**Kick-off memo: hydraulic breaker attachment for mini skid steer loaders**

Landscapers and small contractors break up patios, kerbs, asphalt and rock where only a mini skid steer gets through the gate. Today they do it with hand breakers. We want a breaker that the loader picks up, presses on the work and runs from its auxiliary hydraulics. Plan for 1,000 a year.

**What it must do**
- Deliver at least 200 J a blow at 110 bar and 30 L/min.
- Strike at least 600 times a minute from 20 to 30 L/min.
- Start on 120 bar against 28 bar in the return line, also with everything at 70 °C.
- Stand pressure peaks of 160 bar.
- Take 6 kN of push along the chisel. Levering with it is forbidden.
- Survive blank blows: operators hold the lever on after the chisel breaks through.
- Reach at least 250 mm beyond the breaker's body with the chisel.
- Let the operator change the chisel on site with hand tools.

**Limits**
- Mass: 130 kg at most, ready to work.
- Length: 1,400 mm at most, with the chisel fully out.
- Outdoor use in rain, mud and concrete dust.

**What it must fit**
- The loader's tool plate is 603 x 241 mm and up to 10 mm thick, with square edges. One long edge hooks under the attachment. Latch pins hold the other edge: they are 380 mm apart, 64 mm behind the mating face, and need openings of 56 x 26 mm.
- Two G1/2 hose connections, with size 12 flat-face couplers to ISO 16028.

**Who makes it**
We are an attachment maker with a fabrication shop and a machine shop. We have general-purpose machine tools and no transfer line. Frames are welded by hand in jigs.

---

Directions are those of the drawing: the breaker lies with its latch side up. At work the lip is on top.

## Getting 200 J from a small oil supply

**1. Oil and nitrogen share the blow.** Supply oil always stands on the piston's front shoulder. A valve connects the rear shoulder to supply or return. With 56 mm lands, a 50 mm nose and a 48 mm tail, the shoulders are 499 mm² in front and 653 mm² behind. Over a 50 mm stroke, oil gives (653 − 499) mm² x 11 MPa x 0.05 m = 85 J.

- *Oil alone* would need a rear shoulder 364 mm² larger than the front one for 200 J. A 5.7 kg piston then strikes at 8.4 m/s and draws 364 mm² x 8.4 m/s, or 183 L/min, at the end of its stroke. The loader gives 30, so the pressure would collapse before the blow.
- *Nitrogen behind the tail* adds the rest. It is charged to 16 bar at 590 cm³, with the piston fully forward. At the top of the stroke about 480 cm³ remain, so the pressure is 17 x (590 / 480)^1.4 − 1, or about 22 bar. The mean over the stroke is about 19 bar, which gives 1,810 mm² x 1.9 MPa x 0.05 m = 172 J.

The sum is about 255 J before losses, for 32.7 cm³ of oil. The draw still peaks at about 87 L/min, which costs part of the blow.

**2. The gas charge is limited by lifting.** Against 28 bar of return, the front shoulder needs (22 x 1,810 + 28 x 653) / 499 = 116 bar. An 18 bar charge would hit harder but needs 126 bar, so the piston would stall at 120.

**3. The valve lies beside the piston.** A ring valve round the 48 mm tail, with 11.5 mm a side for spool and sleeve, is 71 mm across. The tie rod holes leave 79 mm, so only 4 mm of wall would remain beside them, at 160 bar. A 26 mm spool in its own 40 mm sleeve goes into a boss under the cylinder instead. The piston times it: after 50 mm the front land uncovers a pilot groove and the spool is thrown back 8 mm. Just before the blow, the piston's waist drains that groove and the spool returns without a spring.

## Surviving the blow that meets nothing

**4. Stop the oil first, then the piston.** Six millimetres past the place of the blow, the waist joins supply to return and the breaker idles. From 3 mm past it, the front land enters a 56.02 mm pocket and traps oil. The pocket has only 0.07 mm of play over the land, because a looser one lets hot oil out too fast to brake.

**5. The chisel is loose but captive.** It is 40 mm nominal and 450 mm long, with 286 mm beyond the nose when pressed home. A 25 mm retainer pin lies across a flat and allows 25 mm of slide. A spring pin locks the retainer. Both lie ahead of the side plates, so a hammer and punch change the chisel.

## Holding a hammer together

**6. Three blocks, four tie rods.** A one-piece body would be 700 mm long, with its ground bore starting 200 mm inside. Split into back head, cylinder and front head, every bore opens to a block's end. The joints must resist 16 kN on the seal sleeve, 20 kN on the valve and 14 kN of gas, at 160 and 35 bar. Four M16 rods at 80 kN give 320 kN. Their 13 mm waists carry 80,000 / 132.7 = 603 MPa and stretch in place of the threads.

**7. No sliding seal at the tail sees working pressure.** A close land comes first, then a groove drained to return, two step seals and the gas seal. The sleeve that holds them is nipped by 0.03 mm between back head and cylinder.

## Carrying the push back to the loader

**8. Two open side plates.** A closed box would add two plates of about 716 x 120 x 8 mm, or 11 kg, and would cover the oil ports. That leaves only 4 kg under the mass limit. Open 8 mm plates with a bent upper edge win.

**9. Keys take the feed, bolts hold the keys in.** Bolts alone could creep in their 17.5 mm holes under hammering. Each side plate has a key whose tongue stands 3 mm deep in the front head. The two front flanks carry 6,000 N / (2 x 3 x 100 mm²) = 10 MPa. At the rear, two cross bolts clamp the back head between pads.

**10. The mount hooks and latches.** The chisel's axis passes through the loader plate's area, so the feed pushes the plates together. A lip at 45° wedges behind the plate's edge. A square edge 10 mm thick stands 10 mm clear of the lip's corner, so the seat is 251 mm high for a 241 mm plate. Collars 10 mm thick strengthen the latch openings.

## Making

- **Mount plate, side plates:** laser cut and bent. One thickness each, bend radii above the thickness, laser-cut holes clear of the bends. The cross bolts' holes are drilled after bending. S355 for the mount, S235 for the side plates.
- **Cheeks, lip, rib, lugs, gussets, collars, keys, pads:** cut from plate. The keys' tongues are milled.
- **Frame:** MIG welded in a jig and painted before any seal is near.
- **Heads:** forged 42CrMo4, machined, tempered to 30 HRC, seats ground. They need stock on every face.
- **Cylinder:** forged 16MnCr5, bored, cross-drilled, case hardened, ground. Its oilways are straight drillings closed by plugs.
- **Piston, spool, sleeves, valve bush:** turned 16MnCr5, case hardened, ground.
- **Chisel, bushes, retainer:** turned 42CrMo4, hardened, ground.
- **Tie rods:** 42CrMo4 bar with rolled threads and turned waists.
- **Bought:** seals, O-rings, plugs, gas valve, breather, grease nipples, spring pins, dowels, bolts, nuts, washers, hoses and fittings.

## Assembly

1. Weld and paint the frame.
2. Set the front head on its stand, axis level; press in and pin the bushes; fit nipples, breather and tie rods.
3. Slide the sealed and plugged cylinder over the rods.
4. Insert piston, seal sleeve and the pre-built valve from the rear.
5. Fit the back head, tighten the rod nuts crosswise, fit gas valve and port adapters.
6. Insert chisel, retainer and lock pin.
7. Lower the frame over the cell, keys into grooves, and bolt it. The cell stays on its stand until then, because piston and chisel slide when it tilts.
8. Fit hoses and couplers, charge with nitrogen, run.

## Check against the brief

- **200 J delivered: missed at the normal charge.** Flow losses and friction leave an estimated 190 J at 16 bar of nitrogen. At 18 bar it is about 210 J, but that charge can stall the piston (decision 2). To be tested with 58 mm lands on the same nose and tail, which must replace the 56 mm ones so that the piston lifts against 18 bar, and with a wider valve in a deeper boss. The lands drive 27% more oil, which would double the present valve's losses (1.27³ = 2.0); even with the wider one, the shallower galleries may cost more than the 10 J to spare.
- **600 blows a minute: missed below about 25 L/min.** Swept volume alone gives 612 at 20 L/min; with leakage and the valve's own oil I estimate 485. The 58 mm lands take 41.6 cm³ a blow, so expect about 380, and 570 at 30 L/min: missed over the whole range. Question to the buyer: will that do, or is a second pilot groove worth its price? Its stroke of 50 x 380 / 600 = 32 mm gives 600 at 20 L/min but a blow of only about 210 x 32 / 50 = 134 J, and the supply gallery must move forward to make room for it.
- **Start on 120 bar against 28: to be tested cold, missed at 70 °C.** Cold, it needs 116 bar before seal friction, which is a thin margin; hot, about 130 bar. A 14 bar charge brings it to about 119, at the price of a weaker blow. The larger lands need (29 x 1,810 + 28 x 833) / 679 = 112 bar with an 18 bar charge, hot, again before seal friction: to be tested.
- **160 bar peaks: to be tested.** The 6 mm wall between gallery and valve bore carries roughly 16 x 31 / 6 = 83 MPa. Where drillings cross, the stress is higher and still to be worked out.
- **6 kN feed: met.** Thrust seat 18 MPa, the bush's ledge 9, key flanks 10, the side plates' narrowest web about 5; S235, the softest steel in that path, yields at 235.
- **Blank blows: to be tested.** The cushion depends on its ground size. Stopping 190 J in its 9 mm takes a mean of 190 J / (499 mm² x 9 mm) = 42 MPa, or 420 bar, and the nitrogen's push adds about 60: the peak and the cylinder's strength must be worked out first, and the pocket lengthened if they don't fit. The single retainer pin and the chisel's flat will wear; their stress in a blank blow and a wear limit have yet to be set.
- **Reach: met,** 286 mm against 250.
- **Chisel change: met,** by punch and hammer.
- **Mass: met,** 115 kg against 130.
- **Length: met,** 1,251 mm with the chisel out, against 1,400.
- **Rain and dust: to be tested.** A wiper guards the piston, and both bushes are greased.
- **Loader plate: met on size,** seat 610 x 251 mm, latch openings 56 x 26 mm, 380 mm apart and 64 mm behind the face; to be tried on a loader.
- **Hose connections: met,** two G1/2 ports, with a size 12 plug and socket to ISO 16028.
- **1,000 a year:** suits forgings, laser cutting and jigs; not costed, and the hours on general-purpose machine tools aren't added up yet.

Other weak spots: the spool still meets its stops at an estimated 0.7 and 1.6 m/s; if the stress this causes proves too high, its end cushions must be tightened. The sleeve's nip needs two lengths held to ±0.01 mm, and its share of the rods' 320 kN must be calculated. With the nitrogen nearly gone, the piston can touch the seal sleeve: it needs a rear cushion, which isn't in the model yet.

The model below still has the present valve and boss, a single pilot groove and 56 mm lands. I hold its release until the larger ones, the wider valve and the rear cushion are drawn and tested, the stresses left open above are worked out and the buyer has answered on the blow rate.

design.py (build123d, millimetres) builds the pieces and their assembly, and ends with product, the parts list, where each made piece names the folder of its shop programs. Its other words: bodies: what moves as one, the first standing still; joins: how the copies of a body hold; joints: a tree, each at 0 in the pose drawn; after: joints that move first; holds_by: the pair that keeps a setting, or hand, or load; stops: copies that meet at the end of a range; order: each copy with the way it comes from, and how far; show: about six seconds of the product at work; stands: false if it is held, hung or bolted down; mounted: what a wall, door or bench holds; part_of: the larger machine; digs: goes into the ground; in_place: wound, tied or threaded where it sits; yearly: how many are made in a year; spec: the ratings, loads, sizes and flows of such a product; tolerances: datums, sizes and fits that matter, by piece. Part 1 of 2:

FILE: design.py
"""Hydraulic breaker on a mini skid steer plate, lying with its latch sockets up.

x runs from the mount plate's face to the chisel's tip; heights count from the chisel's axis.
As drawn, the chisel is pressed home, the piston touches it and the spool is forward.
"""
from collections import namedtuple
from math import radians, tan

from build123d import *

AXIS = 183  # height of the chisel's axis over the floor

# Mount: takes the mini skid steer plate of 603 x 241
PLATE_T, MOUNT_W, MOUNT_TOP, MOUNT_LOW, MOUNT_R = 10, 610, 180, -104, 15
LOADER_H, LOADER_T = 241, 10  # lies flat between the lip and the flange's bend, even with square edges
FLANGE_END, FLANGE_MID, FLANGE_W = 55, 100, 460
LATCH_X, LATCH_Y, LATCH_L, LATCH_W, COLLAR_WALL = -74, 190, 56, 26, 10
CHEEK_W, CHEEK_TOP, CHEEK_LOW = 57, 174, -106
LIP_W, LIP_ANGLE = 50, 45  # hooks over the loader's plate
LIP_Z = MOUNT_TOP - PLATE_T - MOUNT_R - LOADER_H - LOADER_T / tan(radians(LIP_ANGLE))
RIB_Y, RIB_TIP, RIB_DEPTH, RIB_FLAT, RIB_Z = 290, 30, 96, 150, 137
GUSSET_DEPTH, GUSSET_Z = 75, (17, -86)
LUG_L, LUG_LOW, LUG_NOSE = 160, -90, 75  # lapped over the side plates
TAB_X, TAB_L, TAB_PLAY = 59, 14, 0.4  # the lugs' tabs come up through the top rib and are welded there

# Side plates
SIDE_T, SIDE_Y, SIDE_R, SIDE_TOP, SIDE_FLANGE = 8, 68, 10, 93, 37
SIDE_REAR, SIDE_FRONT, FLANGE_REAR = 25, 741, 170
SLOT_W, SLOT_ANGLE, SLOTS = 33, 24, [(408, 22, 135), (499, 2, 107), (562, -21, 60)]  # x, z, length
BOLT, PITCH, BOLT_HOLE, WASHER_T, NUT_H, LOCK_NUT = 16, 2, 17.5, 4, 14.9, 19.1
BOLT_X, BOLT_DX, BOLT_DZ, CROSS_X, CROSS_Z = 661, 36, 72, 309, 63
KEY_W, KEY_H, KEY_DEPTH, KEY_PLAY, KEY_STEP = 76, 120, 3, 0.2, 2  # a milled tongue; its front flank takes the feed
PAD_REAR, PAD_FRONT, PAD_H = 45, 20, 146  # the cross bolts, at 150 N m, clamp the back head between the pads

# Power cell
CELL_W, CELL_H, EDGE = 96, 100, 1
BACK_X, CYL_X, HEAD_X, NOSE_X = 140, 340, 575, 840  # where the three blocks begin and end
BACK_L, CYL_L, HEAD_L = CYL_X - BACK_X, HEAD_X - CYL_X, NOSE_X - HEAD_X
BOSS, TOE_L, TOE_R = 92, 16, 3  # valve boss under the cylinder, toe of the back head over it
ROD, ROD_Y, ROD_Z, ROD_IN, ROD_OUT, ROD_NUT = 16, 33, 35, 24, 40, 24  # tightened to 80 kN each
ROD_BAR, ROD_WAIST, ROD_WAIST_L, ROD_FLATS, ROD_FLATS_L = 15, 13, 70, 11, 10  # waisted below the rolled threads' root
DOWEL, DOWEL_Y, DOWEL_Z, DOWEL_PRESS, DOWEL_PLAY = 8, 16, 41, 0.02, 0.3
SPIGOT_D, SPIGOT_L, SPIGOT_PLAY, CHAMBER_D = 68, 10, 0.1, 54
GAS_D, GAS_MOUTH, GAS_LEDGE, GAS_DEPTH, POCKET_D, GAS_FLOOR = 72, 66, 10, 152, 50, 18  # the gas chamber holds 590 cm3

# A blow sweeps 33 cm3 of oil and has 255 J at 110 bar and 16 bar of nitrogen, before losses. The gas rises to 22 bar; the piston
# lifts at 92 bar with 10 bar in the return, and at 116 with 28. Once it runs 6 past the place of the blow, its waist joins supply
# to return: the hammer idles until the chisel is pressed home again.

# Piston and its bore, measured from the cylinder's rear face
LAND_D, NOSE_D, TAIL_D, WAIST_D, STRIKE_D, GALLERY_D = 56, 50, 48, 50, 34, 62
LAND_PLAY, LIP_PLAY, CUSHION, CUSHION_D = 0.05, 0.4, 12, 56.02  # the cushion lets its oil out past the land
TAIL_END, REAR_LAND, FRONT_LAND = -35, (89, 113), (141, 188)
BALANCE, GROOVE_D = (95, 104, 154, 165, 176), 2
REAR_ROOM, RETURN_ROOM, PILOT_ROOM, SUPPLY_ROOM, DRAIN_ROOM = (34, 56), (104, 127), (132, 138), (147, 191), (209, 215)
SEAL_H, SEAL_W, WIPER_W, NOSE_SEAL, WIPER_AT = 4, 6, 5, 222, 234
CORD, O_DEPTH, O_WIDTH = 3, 2.5, 4.15

# Seal sleeve: from the oil side a close land, a groove drained to return, two step seals and the gas seal
RIM_D, RIM_L, RIM_NIP, SLEEVE_D, SLEEVE_STEP, SLEEVE_NOSE, SLEEVE_L = 72, 18, 0.03, 65, 16, 60, REAR_ROOM[0]
RIM_BAND = 0.01  # rim and seat are each ground to length within this, plus or minus
SEAT_PLAY, THROAT_PLAY, TAIL_ROOM, TAIL_ROOM_D, BLEED_D = 0.03, 0.1, (17.5, 22.5), 53, 4
STEP_SEALS, STEP_D, STEP_W, GAS_SEAL = (-4, 10), 58.7, 4.2, -14.5  # grooves to ISO 7425-2
RIM_RING, SLEEVE_RING, NOSE_RING = -9, 5, 29.5

# Valve: a sleeve with spool and bush, in one plain bore; measured from the same face
VALVE_Z, VALVE_D, VALVE_L, VALVE_FLOOR, VALVE_RING, VALVE_FLANGE, END_PLAY = -57, 40, 154, 25, 9, 4, 0.2
VALVE_RELIEFS = [(34, 16.5, 23.5), (32, 33, 90), (35, 101, 118), (36, 130, 140)]  # tail drain, rear chamber, return, pilot
SPOOL_D, COLLAR_D, STEM_D, NECK_D, SPOOL_BORE, SPOOL_PLAY, SHIFT = 26, 30, 22, 22, 17, 0.03, 8
SPOOL_REAR, FEED, NECK, COLLAR, SPOOL_END = 36, (53, 65), (78, 106), (111, 136.5), VALVE_L + VALVE_FLANGE
WINDOW_D, DRAIN_WINDOW, RETURN_WINDOW, HOLD_D, HOLD_X = 10, 84, 110, 2, PILOT_ROOM[1] + 3
CHOKE_D, CHOKE_X = 1.5, COLLAR[0] - SHIFT + 1  # they let the oil out of the spool's rear cushion
TAIL_WAY, REAR_WAY, RETURN_WAY, PILOT_WAY, SUPPLY_WAY, DRAIN_WAY = 20, 45, 110, 135, 170, 212  # the drillings up to the piston
WAY_Z, PILOT_D, PLUG, BIG_PLUG, PLUG_PITCH, PLUG_L, BIG_PLUG_L, PLUG_HEAD = -70, 6, 14, 22, 1.5, 12, 14, 5
PLUG_RING, PLUG_NIP = 1.5, 0.3  # the square ring under a plug's head, drawn free
PORT, PORT_PITCH, PORT_Y = 20.955, 1.814, 29  # G1/2 to ISO 228

# Chisel and what holds it
CHISEL_D, CHISEL_PLAY, CHISEL_X, CHISEL_L, POINT_L, TIP = 40, 0.2, 676, 450, 55, 8
STUB_D, STUB_L, STUB_R, THRUST_ANGLE, SLIDE = 32, 26, 6, 30, 25  # the stub blends into a thrust cone
UPPER_D, UPPER_X, UPPER_L, LOWER_D, LOWER_L, PRESS = 62, 692, 80, 64, 52, 0.07
PIN_D, PIN_Y, PIN_X, PIN_L = 10, -33, (761, 813), 90
RETAINER_D, RETAINER_X, RETAINER_Y, RETAINER_L, RETAINER_PLAY = 25, 774, 27.5, 98, 0.2
LOCK_D, LOCK_X, LOCK_Z = 8, 787, -40
GREASE_X, GREASE_SINK, GREASE_W, GREASE_DEPTH, GREASE_PITCH = (737, 827), 9, 4.15, 1.5, 14  # a nipple for each bush
BREATHER_X, STUD_L = 605, 16  # and the thread of breather and gas valve

# Hoses, wound round the body on a radius of 90 or more
HOSE_D, HOSE_BORE, GUARD_D, GUARD_PITCH, FERRULE_D, FERRULE_L = 20, 12, 24, 12, 25, 40
GASKET_T, ADAPTER_HEX, NIPPLE_L, NUT_L, ELBOW_R, ELBOW_DROP, ELBOW_RUN = 1.5, 8, 14, 19, 22, 41, 40
PORT_X, HOSE_Z = CYL_X + RETURN_WAY, -BOSS - GASKET_T - ADAPTER_HEX - ELBOW_DROP
SUPPLY_RUN = [(325, -39, -146), (281, -76, -154), (249, -145, -137), (226, -204, -87), (210, -238, -10),
              (201, -219, 73), (212, -155, 140), (220, -69, 155), (235, 8, 146), (252, 83, 95), (232, 123, 4),
              (222, 113, -109), (237, 73, -154), (246, -11, -171), (227, -61, -162), (203, -105, -130), (159, -153, -76),
              (143, -197, -18), (134, -209, 69), (133, -180, 140), (142, -110, 184), (156, -25, 188),
              (184, 70, 138), (216, 128, 89), (256, 155, 10)]
RETURN_RUN = [(322, 19, -148), (285, -10, -159), (254, -64, -155), (230, -111, -124), (185, -171, -50),
              (173, -201, 4), (168, -205, 106), (174, -165, 167), (185, -80, 198), (210, -5, 194),
              (265, 66, 158), (333, 107, 106), (387, 139, 49), (434, 157, -39), (469, 113, -104), (519, 20, -123),
              (556, -90, -107), (558, -136, -59), (548, -142, 24), (528, -107, 80), (511, -51, 125),
              (488, 24, 137), (464, 71, 111), (455, 108, 57)]
SUPPLY_WAY_OUT, RETURN_WAY_OUT = Vector(3, 0, -4).normalized(), Vector(1.2, 5, -8.5).normalized()
SEAT_D, COUPLER_L = 17, 60  # 60 degree cone seats to ISO 8434-6 and flat-face couplers to ISO 16028

X, Y, Z = Vector(1, 0, 0), Vector(0, 1, 0), Vector(0, 0, 1)
FOOT = (Align.CENTER, Align.CENTER, Align.MIN)
FROM_REAR = (Align.MIN, Align.CENTER, Align.CENTER)
Holes = namedtuple("Holes", "name places way d depth thread pitch tapped flat", defaults=(0, 0, 0, False))
ROD_PLACES = [(y, z) for y in (-ROD_Y, ROD_Y) for z in (-ROD_Z, ROD_Z)]
BOLT_PLACES = [(BOLT_X + i * BOLT_DX / 2, j * BOLT_DZ / 2) for i in (-1, 1) for j in (-1, 1)]
KEY_Y, INNER_Y, WAY_D = CELL_W / 2 - KEY_DEPTH, SIDE_Y - SIDE_T, PLUG - PLUG_PITCH


def drill(table):
    """Drills and taps a table of holes in the part that is being built."""
    for h in table:
        with Locations([Plane(p, z_dir=h.way) for p in h.places]):
            Cylinder(h.d / 2, h.depth, align=FOOT, mode=Mode.SUBTRACT)
            if h.thread:
                Cylinder(h.thread / 2, h.tapped, align=FOOT, mode=Mode.SUBTRACT)


def turn(profile, mode=Mode.ADD, z=0):
    """Revolves a profile of (x, diameter) or (x, diameter, corner radius) about a line along x."""
    with BuildSketch() as section:
        Polygon((profile[-1][0], 0), *[(p[0], p[1] / 2) for p in profile[::-1]], (profile[0][0], 0), align=None)
        for x, d, r in [p for p in profile if len(p) > 2]:
            fillet(section.vertices().sort_by_distance((x, d / 2))[0], r)
    revolve(section.face().moved(Pos(0, 0, z)), Axis((0, 0, z), X), mode=mode)


def bore(profile, z=0):
    turn(profile, Mode.SUBTRACT, z)


def step(d, x0, x1):
    return [(x0, d), (x1, d)]


def round_groove(x, radius, d):
    with Locations(Pos(x, 0, 0) * Rot(0, 90, 0)):
        Torus(radius, d / 2, mode=Mode.SUBTRACT)


def groove(d, x, width, depth):
    """Cuts a square groove into a diameter, outside or in a bore."""
    with BuildSketch() as section:
        with Locations((x, d / 2)):
            Rectangle(width, 2 * depth)
    revolve(section.sketch, Axis.X, mode=Mode.SUBTRACT)


def radial(name, x, count, d, outside, inside, first=0):
    """Holes evenly spaced round a sleeve, through its wall."""
    ways = [Y.rotate(Axis.X, first + 360 * i / count) for i in range(count)]
    return [Holes(name, [X * x - way * outside / 2], way, d, (outside - inside + d) / 2) for way in ways]


# Welded frame
def mount_face():
    with BuildSketch() as s:
        Rectangle(MOUNT_W, MOUNT_TOP - MOUNT_R - PLATE_T - MOUNT_LOW, align=(Align.CENTER, Align.MAX))
    return s.sketch


def mount_flange():
    """The latch flange, from where its bend ends."""
    bend = MOUNT_R + PLATE_T
    with BuildSketch() as s:
        Rectangle(MOUNT_W, FLANGE_END - bend, align=(Align.CENTER, Align.MIN))
        Rectangle(FLANGE_W, FLANGE_MID - bend, align=(Align.CENTER, Align.MIN))
        fillet([v for v in s.vertices() if abs(v.X) < FLANGE_W / 2 + 1 and v.Y > 1], 15)
        with Locations([(y, -LATCH_X - bend) for y in (-LATCH_Y, LATCH_Y)]):
            RectangleRounded(LATCH_L, LATCH_W, 8, mode=Mode.SUBTRACT)
    return s.sketch


def make_mount_plate():
    bend = MOUNT_R + PLATE_T
    with BuildPart() as p:
        with BuildSketch(Plane((0, 0, MOUNT_TOP - bend), x_dir=Y, z_dir=X)):
            add(mount_face())
        extrude(amount=-PLATE_T)
        revolve(p.faces().sort_by(Axis.Z)[-1], Axis((-bend, 0, MOUNT_TOP - bend), -Y), 90)
        with BuildSketch(Plane((-bend, 0, MOUNT_TOP), x_dir=Y, z_dir=Z)):
            add(mount_flange())
        extrude(amount=-PLATE_T)
    return p.part


def make_cheek():
    with BuildPart() as p:
        with BuildSketch() as s:
            with Locations((0, CHEEK_LOW)):
                Rectangle(CHEEK_W, CHEEK_TOP - CHEEK_LOW, align=(Align.MAX, Align.MIN))
            fillet(s.vertices().group_by(Axis.Y)[0].sort_by(Axis.X)[0], 25)
            fillet([v for v in s.vertices() if v.X > -1 or v.Y > 0], 10)
        extrude(amount=PLATE_T)
    return p.part


def make_collar():
    with BuildPart() as p:
        with BuildSketch():
            RectangleRounded(LATCH_W + 2 * COLLAR_WALL, LATCH_L + 2 * COLLAR_WALL, 8 + COLLAR_WALL)
            RectangleRounded(LATCH_W, LATCH_L, 8, mode=Mode.SUBTRACT)
        extrude(amount=PLATE_T)
    return p.part


def make_lip():
    with BuildPart() as p:
        Box(LIP_W, MOUNT_W, PLATE_T, align=(Align.MAX, Align.CENTER, Align.MAX))
    return p.part


def make_top_rib():
    with BuildPart() as p:
        with BuildSketch() as s:
            Polygon((0, -RIB_Y), (RIB_TIP, -RIB_Y), (RIB_DEPTH, -RIB_FLAT), (RIB_DEPTH, RIB_FLAT),
                    (RIB_TIP, RIB_Y), (0, RIB_Y), align=None)
            fillet([v for v in s.vertices() if v.X > 0], 5)
            with Locations([(TAB_X, side * (SIDE_Y + PLATE_T / 2)) for side in (-1, 1)]):
                Rectangle(TAB_L + TAB_PLAY, PLATE_T + TAB_PLAY, mode=Mode.SUBTRACT)
        extrude(amount=PLATE_T)
    return p.part


def make_gusset():
    span = RIB_Y - SIDE_Y - PLATE_T
    with BuildPart() as p:
        with BuildSketch() as s:
            Polygon((0, 0), (GUSSET_DEPTH, 0), (RIB_TIP, span), (0, span), align=None)
            fillet(s.vertices().group_by(Axis.Y)[-1].sort_by(Axis.X)[-1], 8)
        extrude(amount=PLATE_T / 2, both=True)
    return p.part


def make_lug():
    with BuildPart() as p:
        with BuildSketch() as s:
            Polygon((0, LUG_LOW), (LUG_L, LUG_LOW), (LUG_L, LUG_NOSE), (RIB_DEPTH - 10, RIB_Z), (0, RIB_Z), align=None)
            fillet(s.vertices().group_by(Axis.X)[-1], 10)
            with Locations((TAB_X, RIB_Z)):
                Rectangle(TAB_L, 2 * PLATE_T)
        extrude(amount=PLATE_T)
    return p.part


def side_web():
    top = SIDE_TOP - SIDE_R - SIDE_T
    corners = [((SIDE_REAR, top - 5), 5), ((SIDE_REAR, -166), 5), ((381, -122), 5), ((390, -80), 18),
               ((605, -79), 60), ((SIDE_FRONT, -59), 24), ((SIDE_FRONT, top), 0), ((FLANGE_REAR, top), 0),
               ((FLANGE_REAR, top - 5), 0)]  # outline and corner radii
    with BuildSketch() as s:
        Polygon(*[c for c, r in corners], align=None)
        for c, r in corners[:6]:
            fillet(s.vertices().sort_by_distance(c)[0], r)
        for x, z, length in SLOTS:
            with Locations((x, z)):
                SlotCenterToCenter(length, SLOT_W, SLOT_ANGLE, mode=Mode.SUBTRACT)
        with Locations(BOLT_PLACES):
            Circle(BOLT_HOLE / 2, mode=Mode.SUBTRACT)
    return s.sketch


def side_flange():
    """The flange that is bent inward, from where its bend ends."""
    with BuildSketch() as s:
        with Locations((FLANGE_REAR, 0)):
            Rectangle(SIDE_FRONT - FLANGE_REAR, SIDE_FLANGE - SIDE_R - SIDE_T, align=(Align.MIN, Align.MIN))
        fillet(s.vertices().group_by(Axis.Y)[-1], 15)
    return s.sketch


CROSS_HOLES = Holes("cross bolt holes", [(CROSS_X, 0, z) for z in (-CROSS_Z, CROSS_Z)], -Y, BOLT_HOLE, SIDE_T)


def make_far_plate():
    bend = SIDE_R + SIDE_T
    with BuildPart() as p:
        with BuildSketch(Plane.XZ):
            add(side_web())
        extrude(amount=SIDE_T)
        revolve(p.faces().sort_by(Axis.Z)[-1], Axis((0, -bend, SIDE_TOP - bend), X), 90)
        with BuildSketch(Plane((0, -bend, SIDE_TOP), x_dir=X, z_dir=-Z)):
            add(side_flange())
        extrude(amount=SIDE_T)
        drill([CROSS_HOLES])
    return p.part


def make_near_plate():
    return mirror(make_far_plate(), Plane.XZ)


def key_blank():
    with BuildSketch() as s:
        RectangleRounded(KEY_W + 2 * KEY_STEP, KEY_H, 5)
        with GridLocations(BOLT_DX, BOLT_DZ, 2, 2):
            Circle(BOLT_HOLE / 2, mode=Mode.SUBTRACT)
    return s.sketch


def make_key():
    with BuildPart() as p:
        extrude(key_blank(), INNER_Y - KEY_Y)
        with GridLocations(KEY_W + KEY_STEP, 0, 2, 1):
            Box(KEY_STEP, KEY_H, KEY_DEPTH + 1, align=FOOT, mode=Mode.SUBTRACT)
    return p.part


def make_pad():  # forked round both cross bolts, so that it carries them over the back head's edges
    with BuildPart() as p:
        with BuildSketch():
            with Locations((-PAD_REAR, 0)):
                RectangleRounded(PAD_REAR + PAD_FRONT, PAD_H, 5, align=(Align.MIN, Align.CENTER))
            with GridLocations(0, PAD_H, 1, 2):
                SlotCenterToCenter(PAD_H - 2 * CROSS_Z, BOLT_HOLE, 90, mode=Mode.SUBTRACT)
        extrude(amount=(INNER_Y - CELL_W / 2) / 2, both=True)
    return p.part


# Power cell: each block has its origin in the middle of its rear face
def dowel_hole(x, y, way, seat=False):
    """A dowel is tight in the cylinder and free in the head."""
    return Holes("dowel seat" if seat else "dowel hole", [(x, y, DOWEL_Z)], way, DOWEL - DOWEL_PRESS if seat else DOWEL + DOWEL_PLAY, 11)


def rod_holes(length):
    return [Holes("half the tie rod holes", [(x, y, z) for y, z in ROD_PLACES], way, ROD + 1, length / 2 + 1)
            for x, way in ((0, X), (length, -X))]


def plugged(name, places, way, depth, size=PLUG, length=PLUG_L):
    return Holes(name, places, way, size - PLUG_PITCH, depth, size, PLUG_PITCH, length + 2.5)


RIM_SEAT = BACK_L - RIM_L + RIM_NIP  # the tie rods clamp the seal sleeve's rim between this ledge and the cylinder
BACK_BORE = [*step(GAS_MOUTH, BACK_L - GAS_DEPTH, RIM_SEAT), *step(RIM_D, RIM_SEAT, BACK_L - 2), (BACK_L, RIM_D + 1.5)]
GAS_ROOM = (BACK_L - GAS_DEPTH + 1, BACK_L - RIM_L - GAS_LEDGE)
BACK_HOLES = [
    *rod_holes(BACK_L), dowel_hole(BACK_L, DOWEL_Y, -X),
    plugged("gas valve seat", [(0, 0, 0)], X, GAS_FLOOR + 6, length=STUD_L),
    Holes("room for a plug's head", [(BACK_L, PORT_Y, WAY_Z)], -X, 21, PLUG_HEAD + 1)]
BACK_SIDE = [(0, CELL_H / 2), (0, -CELL_H / 2), (BACK_L - TOE_L, -CELL_H / 2), (BACK_L - TOE_L, -BOSS), (BACK_L, -BOSS), (BACK_L, CELL_H / 2)]


def make_back_head():
    with BuildPart() as p:
        with BuildSketch(Plane.XZ) as s:
            Polygon(BACK_SIDE, align=None)
            fillet(s.vertices().sort_by_distance((BACK_L - TOE_L, -CELL_H / 2))[0], TOE_R)
        extrude(amount=CELL_W / 2, both=True)
        chamfer(p.edges().filter_by(Axis.X).group_by(Axis.Z)[-1], EDGE)
        for profile in (BACK_BORE, step(GAS_D, *GAS_ROOM), step(POCKET_D, GAS_FLOOR, RIM_SEAT)):
            bore(profile)
        drill(BACK_HOLES)
    return p.part


CUSHION_END = FRONT_LAND[1] + CUSHION
CYL_BORE = [(0, SLEEVE_D + 1.5), *step(SLEEVE_D, 2, TAIL_WAY + 3), (TAIL_WAY + 3, SLEEVE_NOSE + 2),
            *step(SLEEVE_NOSE, TAIL_WAY + 6, REAR_ROOM[1]), *step(LAND_D, REAR_ROOM[1], SUPPLY_ROOM[0]), *step(GALLERY_D, *SUPPLY_ROOM),
            *step(CUSHION_D, SUPPLY_ROOM[1], CUSHION_END), *step(NOSE_D, CUSHION_END, NOSE_SEAL),
            *step(NOSE_D + LIP_PLAY, NOSE_SEAL, CYL_L + SPIGOT_L)]  # beyond the nose seal the bore stands clear of the piston
GALLERIES = [REAR_ROOM, RETURN_ROOM, PILOT_ROOM]
NOSE_GROOVES = [DRAIN_ROOM, (NOSE_SEAL, NOSE_SEAL + SEAL_W + 1), (WIPER_AT, WIPER_AT + WIPER_W + 1)]

SPIGOT = [*step(SPIGOT_D - SPIGOT_PLAY, CYL_L, CYL_L + SPIGOT_L - 1), (CYL_L + SPIGOT_L, SPIGOT_D - 2)]
VALVE_BORE = [(0, VALVE_D + 2), *step(VALVE_D, 1.7, SPOOL_END + END_PLAY), *step(VALVE_D - 6, SPOOL_END + END_PLAY, SUPPLY_WAY + 12)]
TO_GALLERY, FINE_WAYS = BOSS - GALLERY_D / 2 + 2, [(x, 0, -BOSS) for x in (TAIL_WAY, PILOT_WAY, DRAIN_WAY)]

CYL_HOLES = [
    *rod_holes(CYL_L), dowel_hole(0, DOWEL_Y, X, seat=True), dowel_hole(CYL_L, -DOWEL_Y, -X, seat=True),
    plugged("ways to the rear and front chambers", [(x, 0, -BOSS) for x in (REAR_WAY, SUPPLY_WAY)], Z, TO_GALLERY, BIG_PLUG, BIG_PLUG_L),
    plugged("return way, up", [(RETURN_WAY, 0, -BOSS)], Z, TO_GALLERY),
    plugged("mouths of the pilot and drain ways", FINE_WAYS, Z, 17),
    Holes("pilot and drain ways", FINE_WAYS, Z, PILOT_D, TO_GALLERY + 1),
    Holes("G1/2 ports", [(RETURN_WAY, y, -BOSS) for y in (-PORT_Y, PORT_Y)], Z, 19, 18.5, PORT, PORT_PITCH, 15.5),
    Holes("throats of the ports", [(RETURN_WAY, y, -BOSS) for y in (-PORT_Y, PORT_Y)], Z, WAY_D, BOSS + WAY_Z + 4),
    plugged("supply and nose drain, along", [(CYL_L, y, WAY_Z) for y in (-PORT_Y, PORT_Y)], -X, CYL_L - RETURN_WAY - 3),
    plugged("tail drain, along", [(0, PORT_Y, WAY_Z)], X, RETURN_WAY),
    plugged("supply way, across", [(SUPPLY_WAY, -CELL_W / 2, WAY_Z)], Y, CELL_W / 2),
    plugged("return way, across", [(RETURN_WAY, CELL_W / 2, WAY_Z)], -Y, CELL_W / 2),
    plugged("nose drain, across", [(DRAIN_WAY, CELL_W / 2, WAY_Z)], -Y, CELL_W / 2 + 10),
    plugged("tail drain, across", [(TAIL_WAY, CELL_W / 2, WAY_Z)], -Y, CELL_W / 2 - PILOT_D)]


def make_cylinder():
    with BuildPart() as p:
        with Locations((0, 0, (CELL_H / 2 - BOSS) / 2)):
            Box(CYL_L, CELL_W, CELL_H / 2 + BOSS, align=FROM_REAR)
        chamfer(p.edges().filter_by(Axis.X), EDGE)
        turn(SPIGOT)
        bore(CYL_BORE)
        for d, rooms in ((GALLERY_D, GALLERIES), (NOSE_D + 2 * SEAL_H, NOSE_GROOVES)):
            for room in rooms:
                bore(step(d, *room))
        bore(VALVE_BORE, VALVE_Z)
        drill(CYL_HOLES)
    return p.part


HEAD_BORE = [(0, SPIGOT_D + 2), *step(SPIGOT_D, 1, SPIGOT_L + 1), *step(CHAMBER_D, SPIGOT_L + 1, UPPER_X - HEAD_X),
             *step(UPPER_D, UPPER_X - HEAD_X, HEAD_L - LOWER_L), *step(LOWER_D, HEAD_L - LOWER_L, HEAD_L - 1), (HEAD_L, LOWER_D + 2)]
HEAD_HOLES = [
    Holes("tie rod threads", [(0, y, z) for y, z in ROD_PLACES], X, ROD - PITCH, ROD_IN + 10, ROD, PITCH, ROD_IN + 4),
    dowel_hole(0, -DOWEL_Y, X),
    *[Holes("bolt threads", [(x - HEAD_X, s * KEY_Y, z) for x, z in BOLT_PLACES], Y * -s, BOLT - PITCH, 31, BOLT, PITCH, 26)
      for s in (-1, 1)],
    Holes("retainer hole", [(RETAINER_X - HEAD_X, RETAINER_Y, CELL_H / 2)], -Z, RETAINER_D, CELL_H),
    Holes("bush pin holes", [(x - HEAD_X, PIN_Y, CELL_H / 2) for x in PIN_X], -Z, PIN_D, CELL_H),
    *[Holes("half the lock pin hole", [(LOCK_X - HEAD_X, s * CELL_W / 2, LOCK_Z)], Y * -s, LOCK_D, CELL_W / 2 + 1) for s in (-1, 1)],
    Holes("recesses for the nipples", [(x - HEAD_X, 0, -CELL_H / 2) for x in GREASE_X], Z, 18, GREASE_SINK, flat=True),
    Holes("grease nipple seats", [(x - HEAD_X, 0, GREASE_SINK - CELL_H / 2) for x in GREASE_X], Z, 9, 12, 10, 1, 8),
    plugged("breather seat", [(BREATHER_X - HEAD_X, 0, -CELL_H / 2)], Z, 25, length=STUD_L)]
KEY_GROOVE = (BOLT_X - HEAD_X - KEY_W / 2 - KEY_PLAY, BOLT_X - HEAD_X + KEY_W / 2)


def make_front_head():
    with BuildPart() as p:
        Box(HEAD_L, CELL_W, CELL_H, align=FROM_REAR)
        chamfer(p.edges().filter_by(Axis.X), EDGE)
        with Locations([(KEY_GROOVE[0], y, 0) for y in (-CELL_W / 2, CELL_W / 2)]):
            Box(KEY_W + KEY_PLAY, 2 * KEY_DEPTH, CELL_H, align=FROM_REAR, mode=Mode.SUBTRACT)
        bore(HEAD_BORE)
        drill(HEAD_HOLES)
    return p.part


ROD_L = ROD_IN + CYL_L + BACK_L + ROD_OUT
ROD_THREADS = [(0, ROD_OUT + 2 * PITCH), (ROD_L - ROD_IN - 2 * PITCH, ROD_L)]
ROD_WAISTS = [[(x, ROD_BAR), *step(ROD_WAIST, x + 6, x + ROD_WAIST_L - 6), (x + ROD_WAIST_L, ROD_BAR)]
              for x in (ROD_THREADS[0][1] + 3, ROD_THREADS[1][0] - 3 - ROD_WAIST_L)]
TIE_ROD = [(0, ROD - 3), *step(ROD, 1.5, ROD_THREADS[0][1]), (ROD_THREADS[0][1], ROD_BAR), *ROD_WAISTS[0], *ROD_WAISTS[1],
           (ROD_THREADS[1][0], ROD_BAR), *step(ROD, ROD_THREADS[1][0], ROD_L - 1.5), (ROD_L, ROD - 3)]


def make_tie_rod():
    with BuildPart() as p:
        turn(TIE_ROD)
        with Locations([(0, 0, z) for z in (-ROD / 2, ROD / 2)]):
            Box(ROD_FLATS_L, ROD, ROD - ROD_FLATS, align=FROM_REAR, mode=Mode.SUBTRACT)
    return p.part


# Piston, seal sleeve and the valve's pieces have their origin in the cylinder's rear face
STRIKE = CHISEL_X - CYL_X
PISTON = [(TAIL_END, TAIL_D - 3), *step(TAIL_D - LAND_PLAY, TAIL_END + 4, REAR_LAND[0]),
          *step(LAND_D - LAND_PLAY, *REAR_LAND), *step(WAIST_D, REAR_LAND[1], FRONT_LAND[0]),
          *step(LAND_D - LAND_PLAY, *FRONT_LAND), *step(NOSE_D - LAND_PLAY, FRONT_LAND[1], STRIKE - 28),
          *step(STRIKE_D, STRIKE - 6, STRIKE - 1), (STRIKE, STRIKE_D - 2)]
RELIEFS = [(x + side * GROOVE_D / 2, d) for (x, d), side in zip([PISTON[i] for i in (2, 5, 6, 9)], (-1, 1, -1, 1))]  # at the shoulders
PISTON_GROOVES = sorted(RELIEFS + [(x, LAND_D) for x in BALANCE])
PISTON_HOLE = Holes("lifting thread", [(TAIL_END, 0, 0)], X, 8.5, 20, 10, 1.5, 15)


def make_piston():
    with BuildPart() as p:
        turn(PISTON)
        for x, d in PISTON_GROOVES:
            round_groove(x, d / 2, GROOVE_D)
        drill([PISTON_HOLE])
    return p.part


SLEEVE = [(-RIM_L, RIM_D - 1), *step(RIM_D - SEAT_PLAY, -RIM_L + 0.5, 0), *step(SLEEVE_D - SEAT_PLAY, 0, SLEEVE_STEP - 0.5),
          (SLEEVE_STEP, SLEEVE_D - 1), *step(SLEEVE_NOSE - SEAT_PLAY, SLEEVE_STEP, SLEEVE_L - 0.5), (SLEEVE_L, SLEEVE_NOSE - 1)]
SLEEVE_BORE = [*step(TAIL_D - LAND_PLAY + THROAT_PLAY, -RIM_L, SLEEVE_L - 1), (SLEEVE_L, TAIL_D + 1)]
SLEEVE_GROOVES = [(TAIL_ROOM_D, *TAIL_ROOM), *[(STEP_D, x, x + STEP_W) for x in STEP_SEALS], (TAIL_D + 2 * SEAL_H, GAS_SEAL, GAS_SEAL + SEAL_W + 1)]
SLEEVE_RINGS = [(SLEEVE_NOSE, NOSE_RING), (SLEEVE_D, SLEEVE_RING), (RIM_D, RIM_RING)]
SLEEVE_HOLES = radial("drain hole", TAIL_WAY, 4, BLEED_D, SLEEVE_NOSE, TAIL_ROOM_D)


def make_seal_sleeve():
    with BuildPart() as p:
        turn(SLEEVE)
        bore(SLEEVE_BORE)
        for inner in SLEEVE_GROOVES:
            bore(step(*inner))
        for d, x in SLEEVE_RINGS:
            groove(d, x, O_WIDTH, O_DEPTH)
        drill(SLEEVE_HOLES)
    return p.part


# Supply oil fills the spool; its rear end is larger than its stem, and the collar's pilot face larger than that difference.
# Once it has started back, the holding holes feed the pilot face, so that it goes all the way and stays there.
# Forward, its neck drains the rear chamber; back, its feed groove meets the feed windows. Its two rear lands never leave the bore.
# Oil cushions both stops: going back, the collar shuts the return windows; going forward, it all but shuts the pilot windows.
SPOOL = [(SPOOL_REAR, SPOOL_D - 1), *step(SPOOL_D - SPOOL_PLAY, SPOOL_REAR + 0.5, COLLAR[0]),
         (COLLAR[0], COLLAR_D - 1), *step(COLLAR_D - SPOOL_PLAY, COLLAR[0] + 0.5, COLLAR[1]), *step(SPOOL_D - 1, COLLAR[1], PILOT_ROOM[1]),
         *step(STEM_D - SPOOL_PLAY, PILOT_ROOM[1], SPOOL_END - 0.5), (SPOOL_END, STEM_D - 1)]
SPOOL_HOLES = radial("feed hole", sum(FEED) / 2, 4, WINDOW_D, NECK_D, SPOOL_BORE) + radial("holding hole", HOLD_X, 2, HOLD_D, STEM_D, SPOOL_BORE)


def make_spool():
    with BuildPart() as p:
        turn(SPOOL)
        for x0, x1 in (FEED, NECK):
            groove(SPOOL_D, (x0 + x1) / 2, x1 - x0, (SPOOL_D - NECK_D) / 2)
        bore(step(SPOOL_BORE, SPOOL_REAR, SPOOL_END))
        drill(SPOOL_HOLES)
    return p.part


VALVE = [(0, VALVE_D - 1), *step(VALVE_D - SEAT_PLAY, 0.5, VALVE_L - 0.5), (VALVE_L, VALVE_D - 1)]
SPOOL_WAY = [*step(SPOOL_D - 1, VALVE_FLOOR, VALVE_FLOOR + 2), *step(SPOOL_D, VALVE_FLOOR + 2, COLLAR[0] - SHIFT),
             *step(COLLAR_D, COLLAR[0] - SHIFT, VALVE_L - 1), (VALVE_L, COLLAR_D + 1)]
VALVE_PULLER = Holes("puller thread", [(0, 0, 0)], X, 6.8, 14, 8, 1.25, 10)
WINDOWS = [*radial("feed window", REAR_WAY, 6, WINDOW_D, VALVE_RELIEFS[1][0], SPOOL_D),
           *radial("drain window", DRAIN_WINDOW, 4, WINDOW_D, VALVE_RELIEFS[1][0], SPOOL_D),
           *radial("return window", RETURN_WINDOW, 4, WINDOW_D, VALVE_RELIEFS[2][0], COLLAR_D),
           *radial("choke", CHOKE_X, 4, CHOKE_D, VALVE_RELIEFS[2][0], COLLAR_D, first=45),
           *radial("pilot window", PILOT_WAY, 2, PILOT_D - 1, VALVE_RELIEFS[3][0], COLLAR_D)]


def make_valve_sleeve():  # its closed end caps the valve bore, and the supply always holds it against the back head's toe
    with BuildPart() as p:
        turn(VALVE)
        groove(VALVE_D, VALVE_RING, O_WIDTH, O_DEPTH)
        for d, x0, x1 in VALVE_RELIEFS:
            groove(VALVE_D, (x0 + x1) / 2, x1 - x0, (VALVE_D - d) / 2)
        bore(SPOOL_WAY)
        drill([VALVE_PULLER, *WINDOWS])
    return p.part


VALVE_BUSH = [(PILOT_ROOM[1], COLLAR_D - 1), *step(COLLAR_D - SEAT_PLAY, PILOT_ROOM[1] + 0.5, VALVE_L), *step(VALVE_D - 2, VALVE_L, SPOOL_END)]
STEM_WAY = step(STEM_D, PILOT_ROOM[1], SPOOL_END)


def make_valve_bush():  # centred by the collar's bore, it guides and stops the spool's stem
    with BuildPart() as p:
        turn(VALVE_BUSH)
        bore(STEM_WAY)
    return p.part


# Chisel, bushes and retainer
SHANK_D, FLAT_R = CHISEL_D - CHISEL_PLAY, RETAINER_D / 2


def thrust_cone(d):
    """How far from the struck face the thrust cone has this diameter."""
    return STUB_L + (d - STUB_D) / 2 / tan(radians(THRUST_ANGLE))


CHISEL = [(0, STUB_D - 2), (1, STUB_D), (STUB_L, STUB_D, STUB_R), *step(SHANK_D, thrust_cone(SHANK_D), CHISEL_L)]
FLAT_X = (RETAINER_X - CHISEL_X - SLIDE, RETAINER_X - CHISEL_X + 3)


def make_chisel():
    with BuildPart() as p:
        turn(CHISEL)
        with BuildSketch():
            with Locations((sum(FLAT_X) / 2, RETAINER_Y)):
                SlotCenterToCenter(FLAT_X[1] - FLAT_X[0], 2 * FLAT_R)
        with BuildSketch(Plane.XY, Plane.XZ, Plane.XY.rotated((180, 0, 0)), Plane.XZ.rotated((180, 0, 0))):
            Polygon((CHISEL_L - POINT_L, CHISEL_D / 2), (CHISEL_L, TIP / 2), (CHISEL_L, CHISEL_D / 2), align=None)
        extrude(amount=CHISEL_D, both=True, mode=Mode.SUBTRACT)
    return p.part


def bush_outside(d, length):
    return [(0, d - 0.5), *step(d + PRESS, 1, length - 0.5), (length, d - 1)]


UPPER_BORE = [*step(STUB_D + 2, 0, CHISEL_X - UPPER_X + thrust_cone(STUB_D + 2)),
              *step(CHISEL_D, CHISEL_X - UPPER_X + thrust_cone(CHISEL_D), UPPER_L - 2), (UPPER_L, CHISEL_D + 2)]
LOWER_BORE = [(0, CHISEL_D + 2), *step(CHISEL_D, 1, LOWER_L - 1), (LOWER_L, CHISEL_D + 2)]
NOTCHES = [(RETAINER_X - UPPER_X, RETAINER_Y, RETAINER_D + 1), (PIN_X[0] - UPPER_X, PIN_Y - 0.8, 12)]  # x, y, d
UPPER_GREASE = [GREASE_X[0] - UPPER_X - i * GREASE_PITCH for i in range(2)]  # grooves in the bore; the first is fed
LOWER_GREASE = [GREASE_X[1] - NOSE_X + LOWER_L - i * GREASE_PITCH for i in range(3)]
LOWER_NOTCH = (PIN_X[1] - NOSE_X + LOWER_L, -PIN_Y, PIN_D + 0.6)  # x, radius, d
LOCK_NOTCH = (RETAINER_L / 2 + LOCK_Z, LOCK_X - RETAINER_X, LOCK_D + 0.6)


def grease_holes(d, grooves):
    return radial("grease hole", grooves[0], 2, 3, d, CHISEL_D)


def grease_ways(d, grooves):
    """A ring outside the bush takes the nipple's grease, and two holes pass it to the bore."""
    groove(d, grooves[0], GREASE_W, GREASE_DEPTH)
    for x in grooves:
        groove(CHISEL_D, x, GREASE_W, GREASE_DEPTH)
    drill(grease_holes(d, grooves))


def make_upper_bush():
    with BuildPart() as p:
        turn(bush_outside(UPPER_D, UPPER_L))
        bore(UPPER_BORE)
        for x, y, d in NOTCHES:
            with Locations((x, y)):
                Cylinder(d / 2, UPPER_D, mode=Mode.SUBTRACT)
        grease_ways(UPPER_D, UPPER_GREASE)
    return p.part


def make_lower_bush():
    with BuildPart() as p:
        turn(bush_outside(LOWER_D, LOWER_L))
        bore(LOWER_BORE)
        round_groove(*LOWER_NOTCH)
        grease_ways(LOWER_D, LOWER_GREASE)
    return p.part


RETAINER = [(0, RETAINER_D - 2), *step(RETAINER_D - RETAINER_PLAY, 1, RETAINER_L - 1), (RETAINER_L, RETAINER_D - 2)]


def make_retainer_pin():
    with BuildPart() as p:
        turn(RETAINER)
        round_groove(*LOCK_NOTCH)
    return p.part


# Bought parts
def hexagon(flats, z, height, mode=Mode.ADD):
    with BuildSketch() as s:
        RegularPolygon(flats / 2, 6, major_radius=False)
    extrude(s.face().moved(Pos(0, 0, z)), height, Z, mode=mode)


def make_bolt(length):
    with BuildPart() as p:
        Cylinder(BOLT / 2, length, rotation=(180, 0, 0), align=FOOT)
        hexagon(24, 0, 10)
    return p.part


def make_lock_nut():
    with BuildPart() as p:
        hexagon(24, 0, NUT_H)
        Cylinder(11, LOCK_NUT, align=FOOT)
        Hole(BOLT / 2)
    return p.part


def make_rod_nut():
    with BuildPart() as p:
        hexagon(24, 0, ROD_NUT)
        Hole(ROD / 2)
    return p.part


def make_washer(inside, outside, thickness):
    with BuildPart() as p:
        Cylinder(outside / 2, thickness, align=FOOT)
        Hole(inside / 2)
    return p.part


def make_dowel():
    with BuildPart() as p:
        Cylinder(DOWEL / 2, 20, align=FOOT)
    return p.part


def make_spring_pin(d):
    with BuildPart() as p:
        Cylinder(d / 2, PIN_L)
        Hole(d * 0.3)
        Box(d, d / 8, PIN_L, align=FROM_REAR, mode=Mode.SUBTRACT)
    return p.part


def make_o_ring(seat):
    with BuildPart() as p:
        Torus(seat / 2 - O_DEPTH + CORD / 2, CORD / 2)
    return p.part


def make_lip_seal(d, width):
    """Its lips point along +x, and are drawn free, 0.4 into rod and groove."""
    r, h = d / 2, SEAL_H
    with BuildPart() as p:
        with BuildSketch():
            Polygon((0, r), (width, r - 0.45), (width, r + 1), (width / 2, r + h / 2), (width, r + h - 1),
                    (width, r + h + 0.4), (0, r + h), align=None)
        revolve(axis=Axis.X)
    return p.part.moved(Pos(-width / 2, 0, 0))


def make_step_seal():
    """A stepped PTFE ring under its O-ring, drawn free; the oil is on its +x side."""
    r, w, cord = TAIL_D / 2, STEP_W / 2 - 0.2, 3.53
    with BuildPart() as p:
        with BuildSketch():
            Polygon((-w, r + 0.3), (0.7, r - 0.3), (0.7, r + 0.4), (w, r + 0.4), (w, r + 2.6), (-w, r + 2.6), align=None)
            with Locations((0, STEP_D / 2 + 0.5 - cord / 2)):
                Circle(cord / 2)
        revolve(axis=Axis.X)
    return p.part


def make_plug(size, length, key):
    with BuildPart() as p:
        Cylinder(size / 2 + 2.5, PLUG_HEAD, align=FOOT)
        Cylinder(size / 2 + PLUG_RING, PLUG_RING - PLUG_NIP, align=FOOT, mode=Mode.SUBTRACT)
        with Locations((0, 0, -length)):
            Cylinder(size / 2, length + PLUG_HEAD, align=FOOT)
        hexagon(key, PLUG_HEAD - 7, 7, Mode.SUBTRACT)
    return p.part


def make_valve(thread, length, flats, height, cap_d, cap_h):
    """A screw-in gas valve, breather or grease nipple."""
    with BuildPart() as p:
        Cylinder(thread / 2, length, rotation=(180, 0, 0), align=FOOT)
        hexagon(flats, 0, height)
        Cylinder(cap_d / 2, height + cap_h, align=FOOT)
        fillet(p.edges().sort_by(Axis.Z)[-1], 2)
    return p.part


def make_adapter():
    with BuildPart() as p:
        with Locations((0, 0, -NIPPLE_L)):
            Cylinder(PORT / 2, NIPPLE_L + ADAPTER_HEX + NIPPLE_L, align=FOOT)
        hexagon(27, 0, ADAPTER_HEX)
        with Locations((0, 0, ADAPTER_HEX + NIPPLE_L)):
            CounterSinkHole(HOSE_BORE / 2, SEAT_D / 2, counter_sink_angle=60)
    return p.part


def ferrule(plane):
    """The crimped sleeve that takes a hose's end."""
    with Locations(plane):
        Cylinder(FERRULE_D / 2, FERRULE_L, align=FOOT)
        Cylinder(HOSE_BORE / 2, FERRULE_L, align=FOOT, mode=Mode.SUBTRACT)
    with Locations(plane.offset(5)):
        Cylinder(HOSE_D / 2 - 0.5, FERRULE_L, align=FOOT, mode=Mode.SUBTRACT)

def make_elbow():
    """Hangs from z = 0 on its swivel nut and points to -x."""
    with BuildPart() as p:
        with BuildLine():
            FilletPolyline((0, 0, -NIPPLE_L), (0, 0, -ELBOW_DROP), (-ELBOW_RUN, 0, -ELBOW_DROP), radius=ELBOW_R)
        with BuildSketch(Plane.XY.offset(-NIPPLE_L)):
            Circle(8)
            Circle(HOSE_BORE / 2, mode=Mode.SUBTRACT)
        sweep()
        hexagon(27, -NUT_L, NUT_L - 2)
        Cylinder(PORT / 2, 2 * NIPPLE_L, mode=Mode.SUBTRACT)
        with Locations((0, 0, -NIPPLE_L)):
            Cone(SEAT_D / 2, SEAT_D / 2 - 2, 2 / tan(radians(30)), align=FOOT)
        Cylinder(HOSE_BORE / 2, 2 * NUT_L, mode=Mode.SUBTRACT)
        ferrule(Plane((-ELBOW_RUN, 0, -ELBOW_DROP), z_dir=-X))
    return p.part


def make_coupler(body_d, nose_d):
    """Stands on the mouth of its ferrule."""
    with BuildPart() as p:
        hexagon(30, FERRULE_L, 15)
        with Locations((0, 0, FERRULE_L + 15)):
            Cylinder(body_d / 2, 25, align=FOOT)
            Cylinder(nose_d / 2, COUPLER_L - 15, align=FOOT)
        Hole(HOSE_BORE / 2)
        ferrule(Plane((0, 0, FERRULE_L), z_dir=-Z))
    return p.part


def make_hose(y, run, way_out):
    """A hose in its guard, skinned over rings along its run; both ends are bare."""
    bare = FERRULE_L - 5
    start = Vector(PORT_X - ELBOW_RUN - FERRULE_L, y, HOSE_Z)
    path = Edge.make_spline([start, *map(Vector, run)], [-X, way_out], scale=False)
    turns, across, outside, inside = round(path.length / GUARD_PITCH), Z, [], []
    ribs = [((i + t) / turns, d) for i in range(turns) for t, d in ((0.25, GUARD_D), (0.75, GUARD_D), (1, GUARD_D - 2.5))]
    stations = [(path @ t, path % t, d) for t, d in [(0, HOSE_D), *ribs]]
    for point, way, d in [(start + X * bare, -X, HOSE_D), *stations, (path @ 1 + way_out * bare, way_out, HOSE_D)]:
        across -= way * way.dot(across)
        outside.append(Edge.make_circle(d / 2, Plane(point, across, way)))
        if d < GUARD_D:
            inside.append(Edge.make_circle(HOSE_BORE / 2, Plane(point, across, way)))
    rings = outside + inside[::-1] + outside[:1]
    return Solid(Shell([Face.make_surface_from_curves(a, b) for a, b in zip(rings, rings[1:])])).fix()


def at(x, y, z, way=Z):
    """A place on the product, with the piece's z along way."""
    return Plane((x, y, AXIS + z), x_dir=Y if abs(way.X) > 0.1 else X, z_dir=way).location


PLUGS, BIG_PLUGS = ([(Vector(p), h.way) for h in CYL_HOLES if h.thread == size for p in h.places] for size in (PLUG, BIG_PLUG))

if __name__ == "__main__":
    cheek, collar, gusset, lug, key, pad = make_cheek(), make_collar(), make_gusset(), make_lug(), make_key(), make_pad()
    rod, bolt, cross_bolt, washer = make_tie_rod(), make_bolt(50), make_bolt(170), make_washer(17, 30, WASHER_T)
    rod_nut, lock_nut, dowel, nipple = make_rod_nut(), make_lock_nut(), make_dowel(), make_valve(10, 6, 11, 4, 6.5, 6)
    plug, big_plug = make_plug(PLUG, PLUG_L, 6), make_plug(BIG_PLUG, BIG_PLUG_L, 10)
    ring, big_ring = (Pos(0, 0, -PLUG_NIP) * make_washer(size, size + 2 * PLUG_RING, PLUG_RING) for size in (PLUG, BIG_PLUG))
    pin, step_seal, adapter, elbow = make_spring_pin(PIN_D), make_step_seal(), make_adapter(), make_elbow()
    cell, valve, flip = at(CYL_X, 0, 0), at(CYL_X, 0, VALVE_Z), Rot(0, 0, 180)
    port_seal, face = make_washer(21.2, 26, GASKET_T), SIDE_Y + WASHER_T
    assembly = Compound(children=[
        at(0, 0, 0) * make_mount_plate(),  # Mount plate-1
        *[at(0, y, 0, -Y) * cheek for y in (-MOUNT_W / 2, MOUNT_W / 2 + PLATE_T)],  # Cheek
        *[at(LATCH_X, y, MOUNT_TOP) * collar for y in (-LATCH_Y, LATCH_Y)],  # Collar
        at(-PLATE_T, 0, LIP_Z) * Rot(0, LIP_ANGLE, 0) * make_lip(),  # Lip-1
        at(0, 0, RIB_Z) * make_top_rib(),  # Top rib-1
        *[at(0, y, 0, -Y) * lug for y in (-SIDE_Y, SIDE_Y + PLATE_T)],  # Lug
        *[at(0, s * (SIDE_Y + PLATE_T), z + PLATE_T / 2, Z * s) * gusset for s in (-1, 1) for z in GUSSET_Z],  # Gusset
        at(0, -SIDE_Y, 0) * make_near_plate(),  # Near side plate-1
        at(0, SIDE_Y, 0) * make_far_plate(),  # Far side plate-1
        *[at(BOLT_X, s * KEY_Y, 0, Y * s) * key for s in (-1, 1)],  # Key
        *[at(CROSS_X, s * (CELL_W / 2 + INNER_Y) / 2, 0, Y * s) * pad for s in (-1, 1)],  # Pad
        at(BACK_X, 0, 0) * make_back_head(),  # Back head-1
        cell * make_cylinder(),  # Cylinder-1
        at(HEAD_X, 0, 0) * make_front_head(),  # Front head-1
        *[at(BACK_X - ROD_OUT, y, z) * rod for y, z in ROD_PLACES],  # Tie rod
        *[at(BACK_X, y, z, -X) * washer for y, z in ROD_PLACES],  # Rod washer
        *[at(BACK_X - WASHER_T, y, z, -X) * rod_nut for y, z in ROD_PLACES],  # Rod nut
        *[at(x - 10, y, DOWEL_Z, X) * dowel for x, y in ((CYL_X, DOWEL_Y), (HEAD_X, -DOWEL_Y))],  # Dowel
        cell * make_piston(),  # Piston-1
        cell * make_seal_sleeve(),  # Seal sleeve-1
        valve * make_spool(),  # Spool-1
        valve * make_valve_sleeve(),  # Valve sleeve-1
        valve * make_valve_bush(),  # Valve bush-1
        at(CYL_X + GAS_SEAL + (SEAL_W + 1) / 2, 0, 0) * flip * make_lip_seal(TAIL_D, SEAL_W),  # Tail seal-1
        *[at(CYL_X + x + STEP_W / 2, 0, 0) * step_seal for x in STEP_SEALS],  # Step seal
        at(CYL_X + NOSE_SEAL + (SEAL_W + 1) / 2, 0, 0) * flip * make_lip_seal(NOSE_D, SEAL_W),  # Nose seal-1
        at(CYL_X + WIPER_AT + (WIPER_W + 1) / 2, 0, 0) * make_lip_seal(NOSE_D, WIPER_W),  # Wiper-1
        at(CYL_X + RIM_RING, 0, 0, X) * make_o_ring(RIM_D),  # Gas O-ring-1
        at(CYL_X + SLEEVE_RING, 0, 0, X) * make_o_ring(SLEEVE_D),  # Sleeve O-ring-1
        at(CYL_X + NOSE_RING, 0, 0, X) * make_o_ring(SLEEVE_NOSE),  # Oil O-ring-1
        at(CYL_X + VALVE_RING, 0, VALVE_Z, X) * make_o_ring(VALVE_D),  # Valve O-ring-1
        *[at(CYL_X + p.X, p.Y, p.Z, -way) * plug for p, way in PLUGS],  # Plug
        *[at(CYL_X + p.X, p.Y, p.Z, -way) * big_plug for p, way in BIG_PLUGS],  # Big plug
        *[at(CYL_X + p.X, p.Y, p.Z, -way) * ring for p, way in PLUGS],  # Plug seal
        *[at(CYL_X + p.X, p.Y, p.Z, -way) * big_ring for p, way in BIG_PLUGS],  # Big plug seal
        at(BACK_X, 0, 0, -X) * make_washer(14.2, 20, GASKET_T),  # Gas valve seal-1
        at(BACK_X - GASKET_T, 0, 0, -X) * make_valve(PLUG, STUD_L, 19, 20, 14, 10),  # Gas valve-1
        at(BREATHER_X, 0, -CELL_H / 2, -Z) * make_valve(PLUG, STUD_L, 19, 8, 12, 3),  # Breather-1
        *[at(x, 0, GREASE_SINK - CELL_H / 2, -Z) * nipple for x in GREASE_X],  # Grease nipple
        at(UPPER_X, 0, 0) * make_upper_bush(),  # Upper bush-1
        at(NOSE_X - LOWER_L, 0, 0) * make_lower_bush(),  # Lower bush-1
        *[at(x, PIN_Y, 0) * pin for x in PIN_X],  # Bush pin
        at(CHISEL_X, 0, 0) * make_chisel(),  # Chisel-1
        at(RETAINER_X, RETAINER_Y, -RETAINER_L / 2) * Rot(0, -90, 0) * make_retainer_pin(),  # Retainer pin-1
        at(LOCK_X, 0, LOCK_Z, Y) * make_spring_pin(LOCK_D),  # Lock pin-1
        *[at(x, s * SIDE_Y, z, Y * s) * washer for s in (-1, 1) for x, z in BOLT_PLACES],  # Washer
        *[at(CROSS_X, s * SIDE_Y, z, Y * s) * washer for s in (-1, 1) for z in (-CROSS_Z, CROSS_Z)],  # Washer
        *[at(x, s * face, z, Y * s) * bolt for s in (-1, 1) for x, z in BOLT_PLACES],  # Front bolt
        *[at(CROSS_X, s * face, s * CROSS_Z, Y * s) * cross_bolt for s in (-1, 1)],  # Cross bolt
        *[at(CROSS_X, -s * face, s * CROSS_Z, Y * -s) * lock_nut for s in (-1, 1)],  # Lock nut
        *[at(PORT_X, y, -BOSS, -Z) * port_seal for y in (-PORT_Y, PORT_Y)],  # Port seal
        *[at(PORT_X, y, -BOSS - GASKET_T, -Z) * adapter for y in (-PORT_Y, PORT_Y)],  # Adapter
        *[at(PORT_X, y, HOSE_Z + ELBOW_DROP) * elbow for y in (-PORT_Y, PORT_Y)],  # Elbow
        at(0, 0, 0) * make_hose(-PORT_Y, SUPPLY_RUN, SUPPLY_WAY_OUT),  # Supply hose-1
        at(0, 0, 0) * make_hose(PORT_Y, RETURN_RUN, RETURN_WAY_OUT),  # Return hose-1
        at(*SUPPLY_RUN[-1], SUPPLY_WAY_OUT) * make_coupler(32, 24.5),  # Male coupler-1
        at(*RETURN_RUN[-1], RETURN_WAY_OUT) * make_coupler(38, 36),  # Female coupler-1
    ])


def made(name, material, finish, **more):
    return {name: {"folder": name.lower().replace(" ", "_"), "material": material, "finish": finish, **more}}


def bought(name, what, finish="zinc steel", material="steel", **more):
    return {name: {"bought": what, "finish": finish, "material": material, **more}}


def thread(male, d, pitch, start, end):
    return {"male": male, "d": d, "pitch": pitch, "from": list(start), "to": list(end)}


def copies(name, first, last):
    return [f"{name}-{i}" for i in range(first, last + 1)]


def put(names, way=None, travel=40):
    return {"put": [names] if isinstance(names, str) else names, **({"from": list(way), "travel": travel} if way else {})}


def shank(d, pitch, length):
    return [thread(True, d, pitch, (0, 0, 0), (0, 0, -length))]


ALLOY, CASE = "alloy steel 42CrMo4", "case-hardening steel 16MnCr5"
MOUNT, FRAME, PAINT = "structural steel S355", "mild steel S235", "black paint"
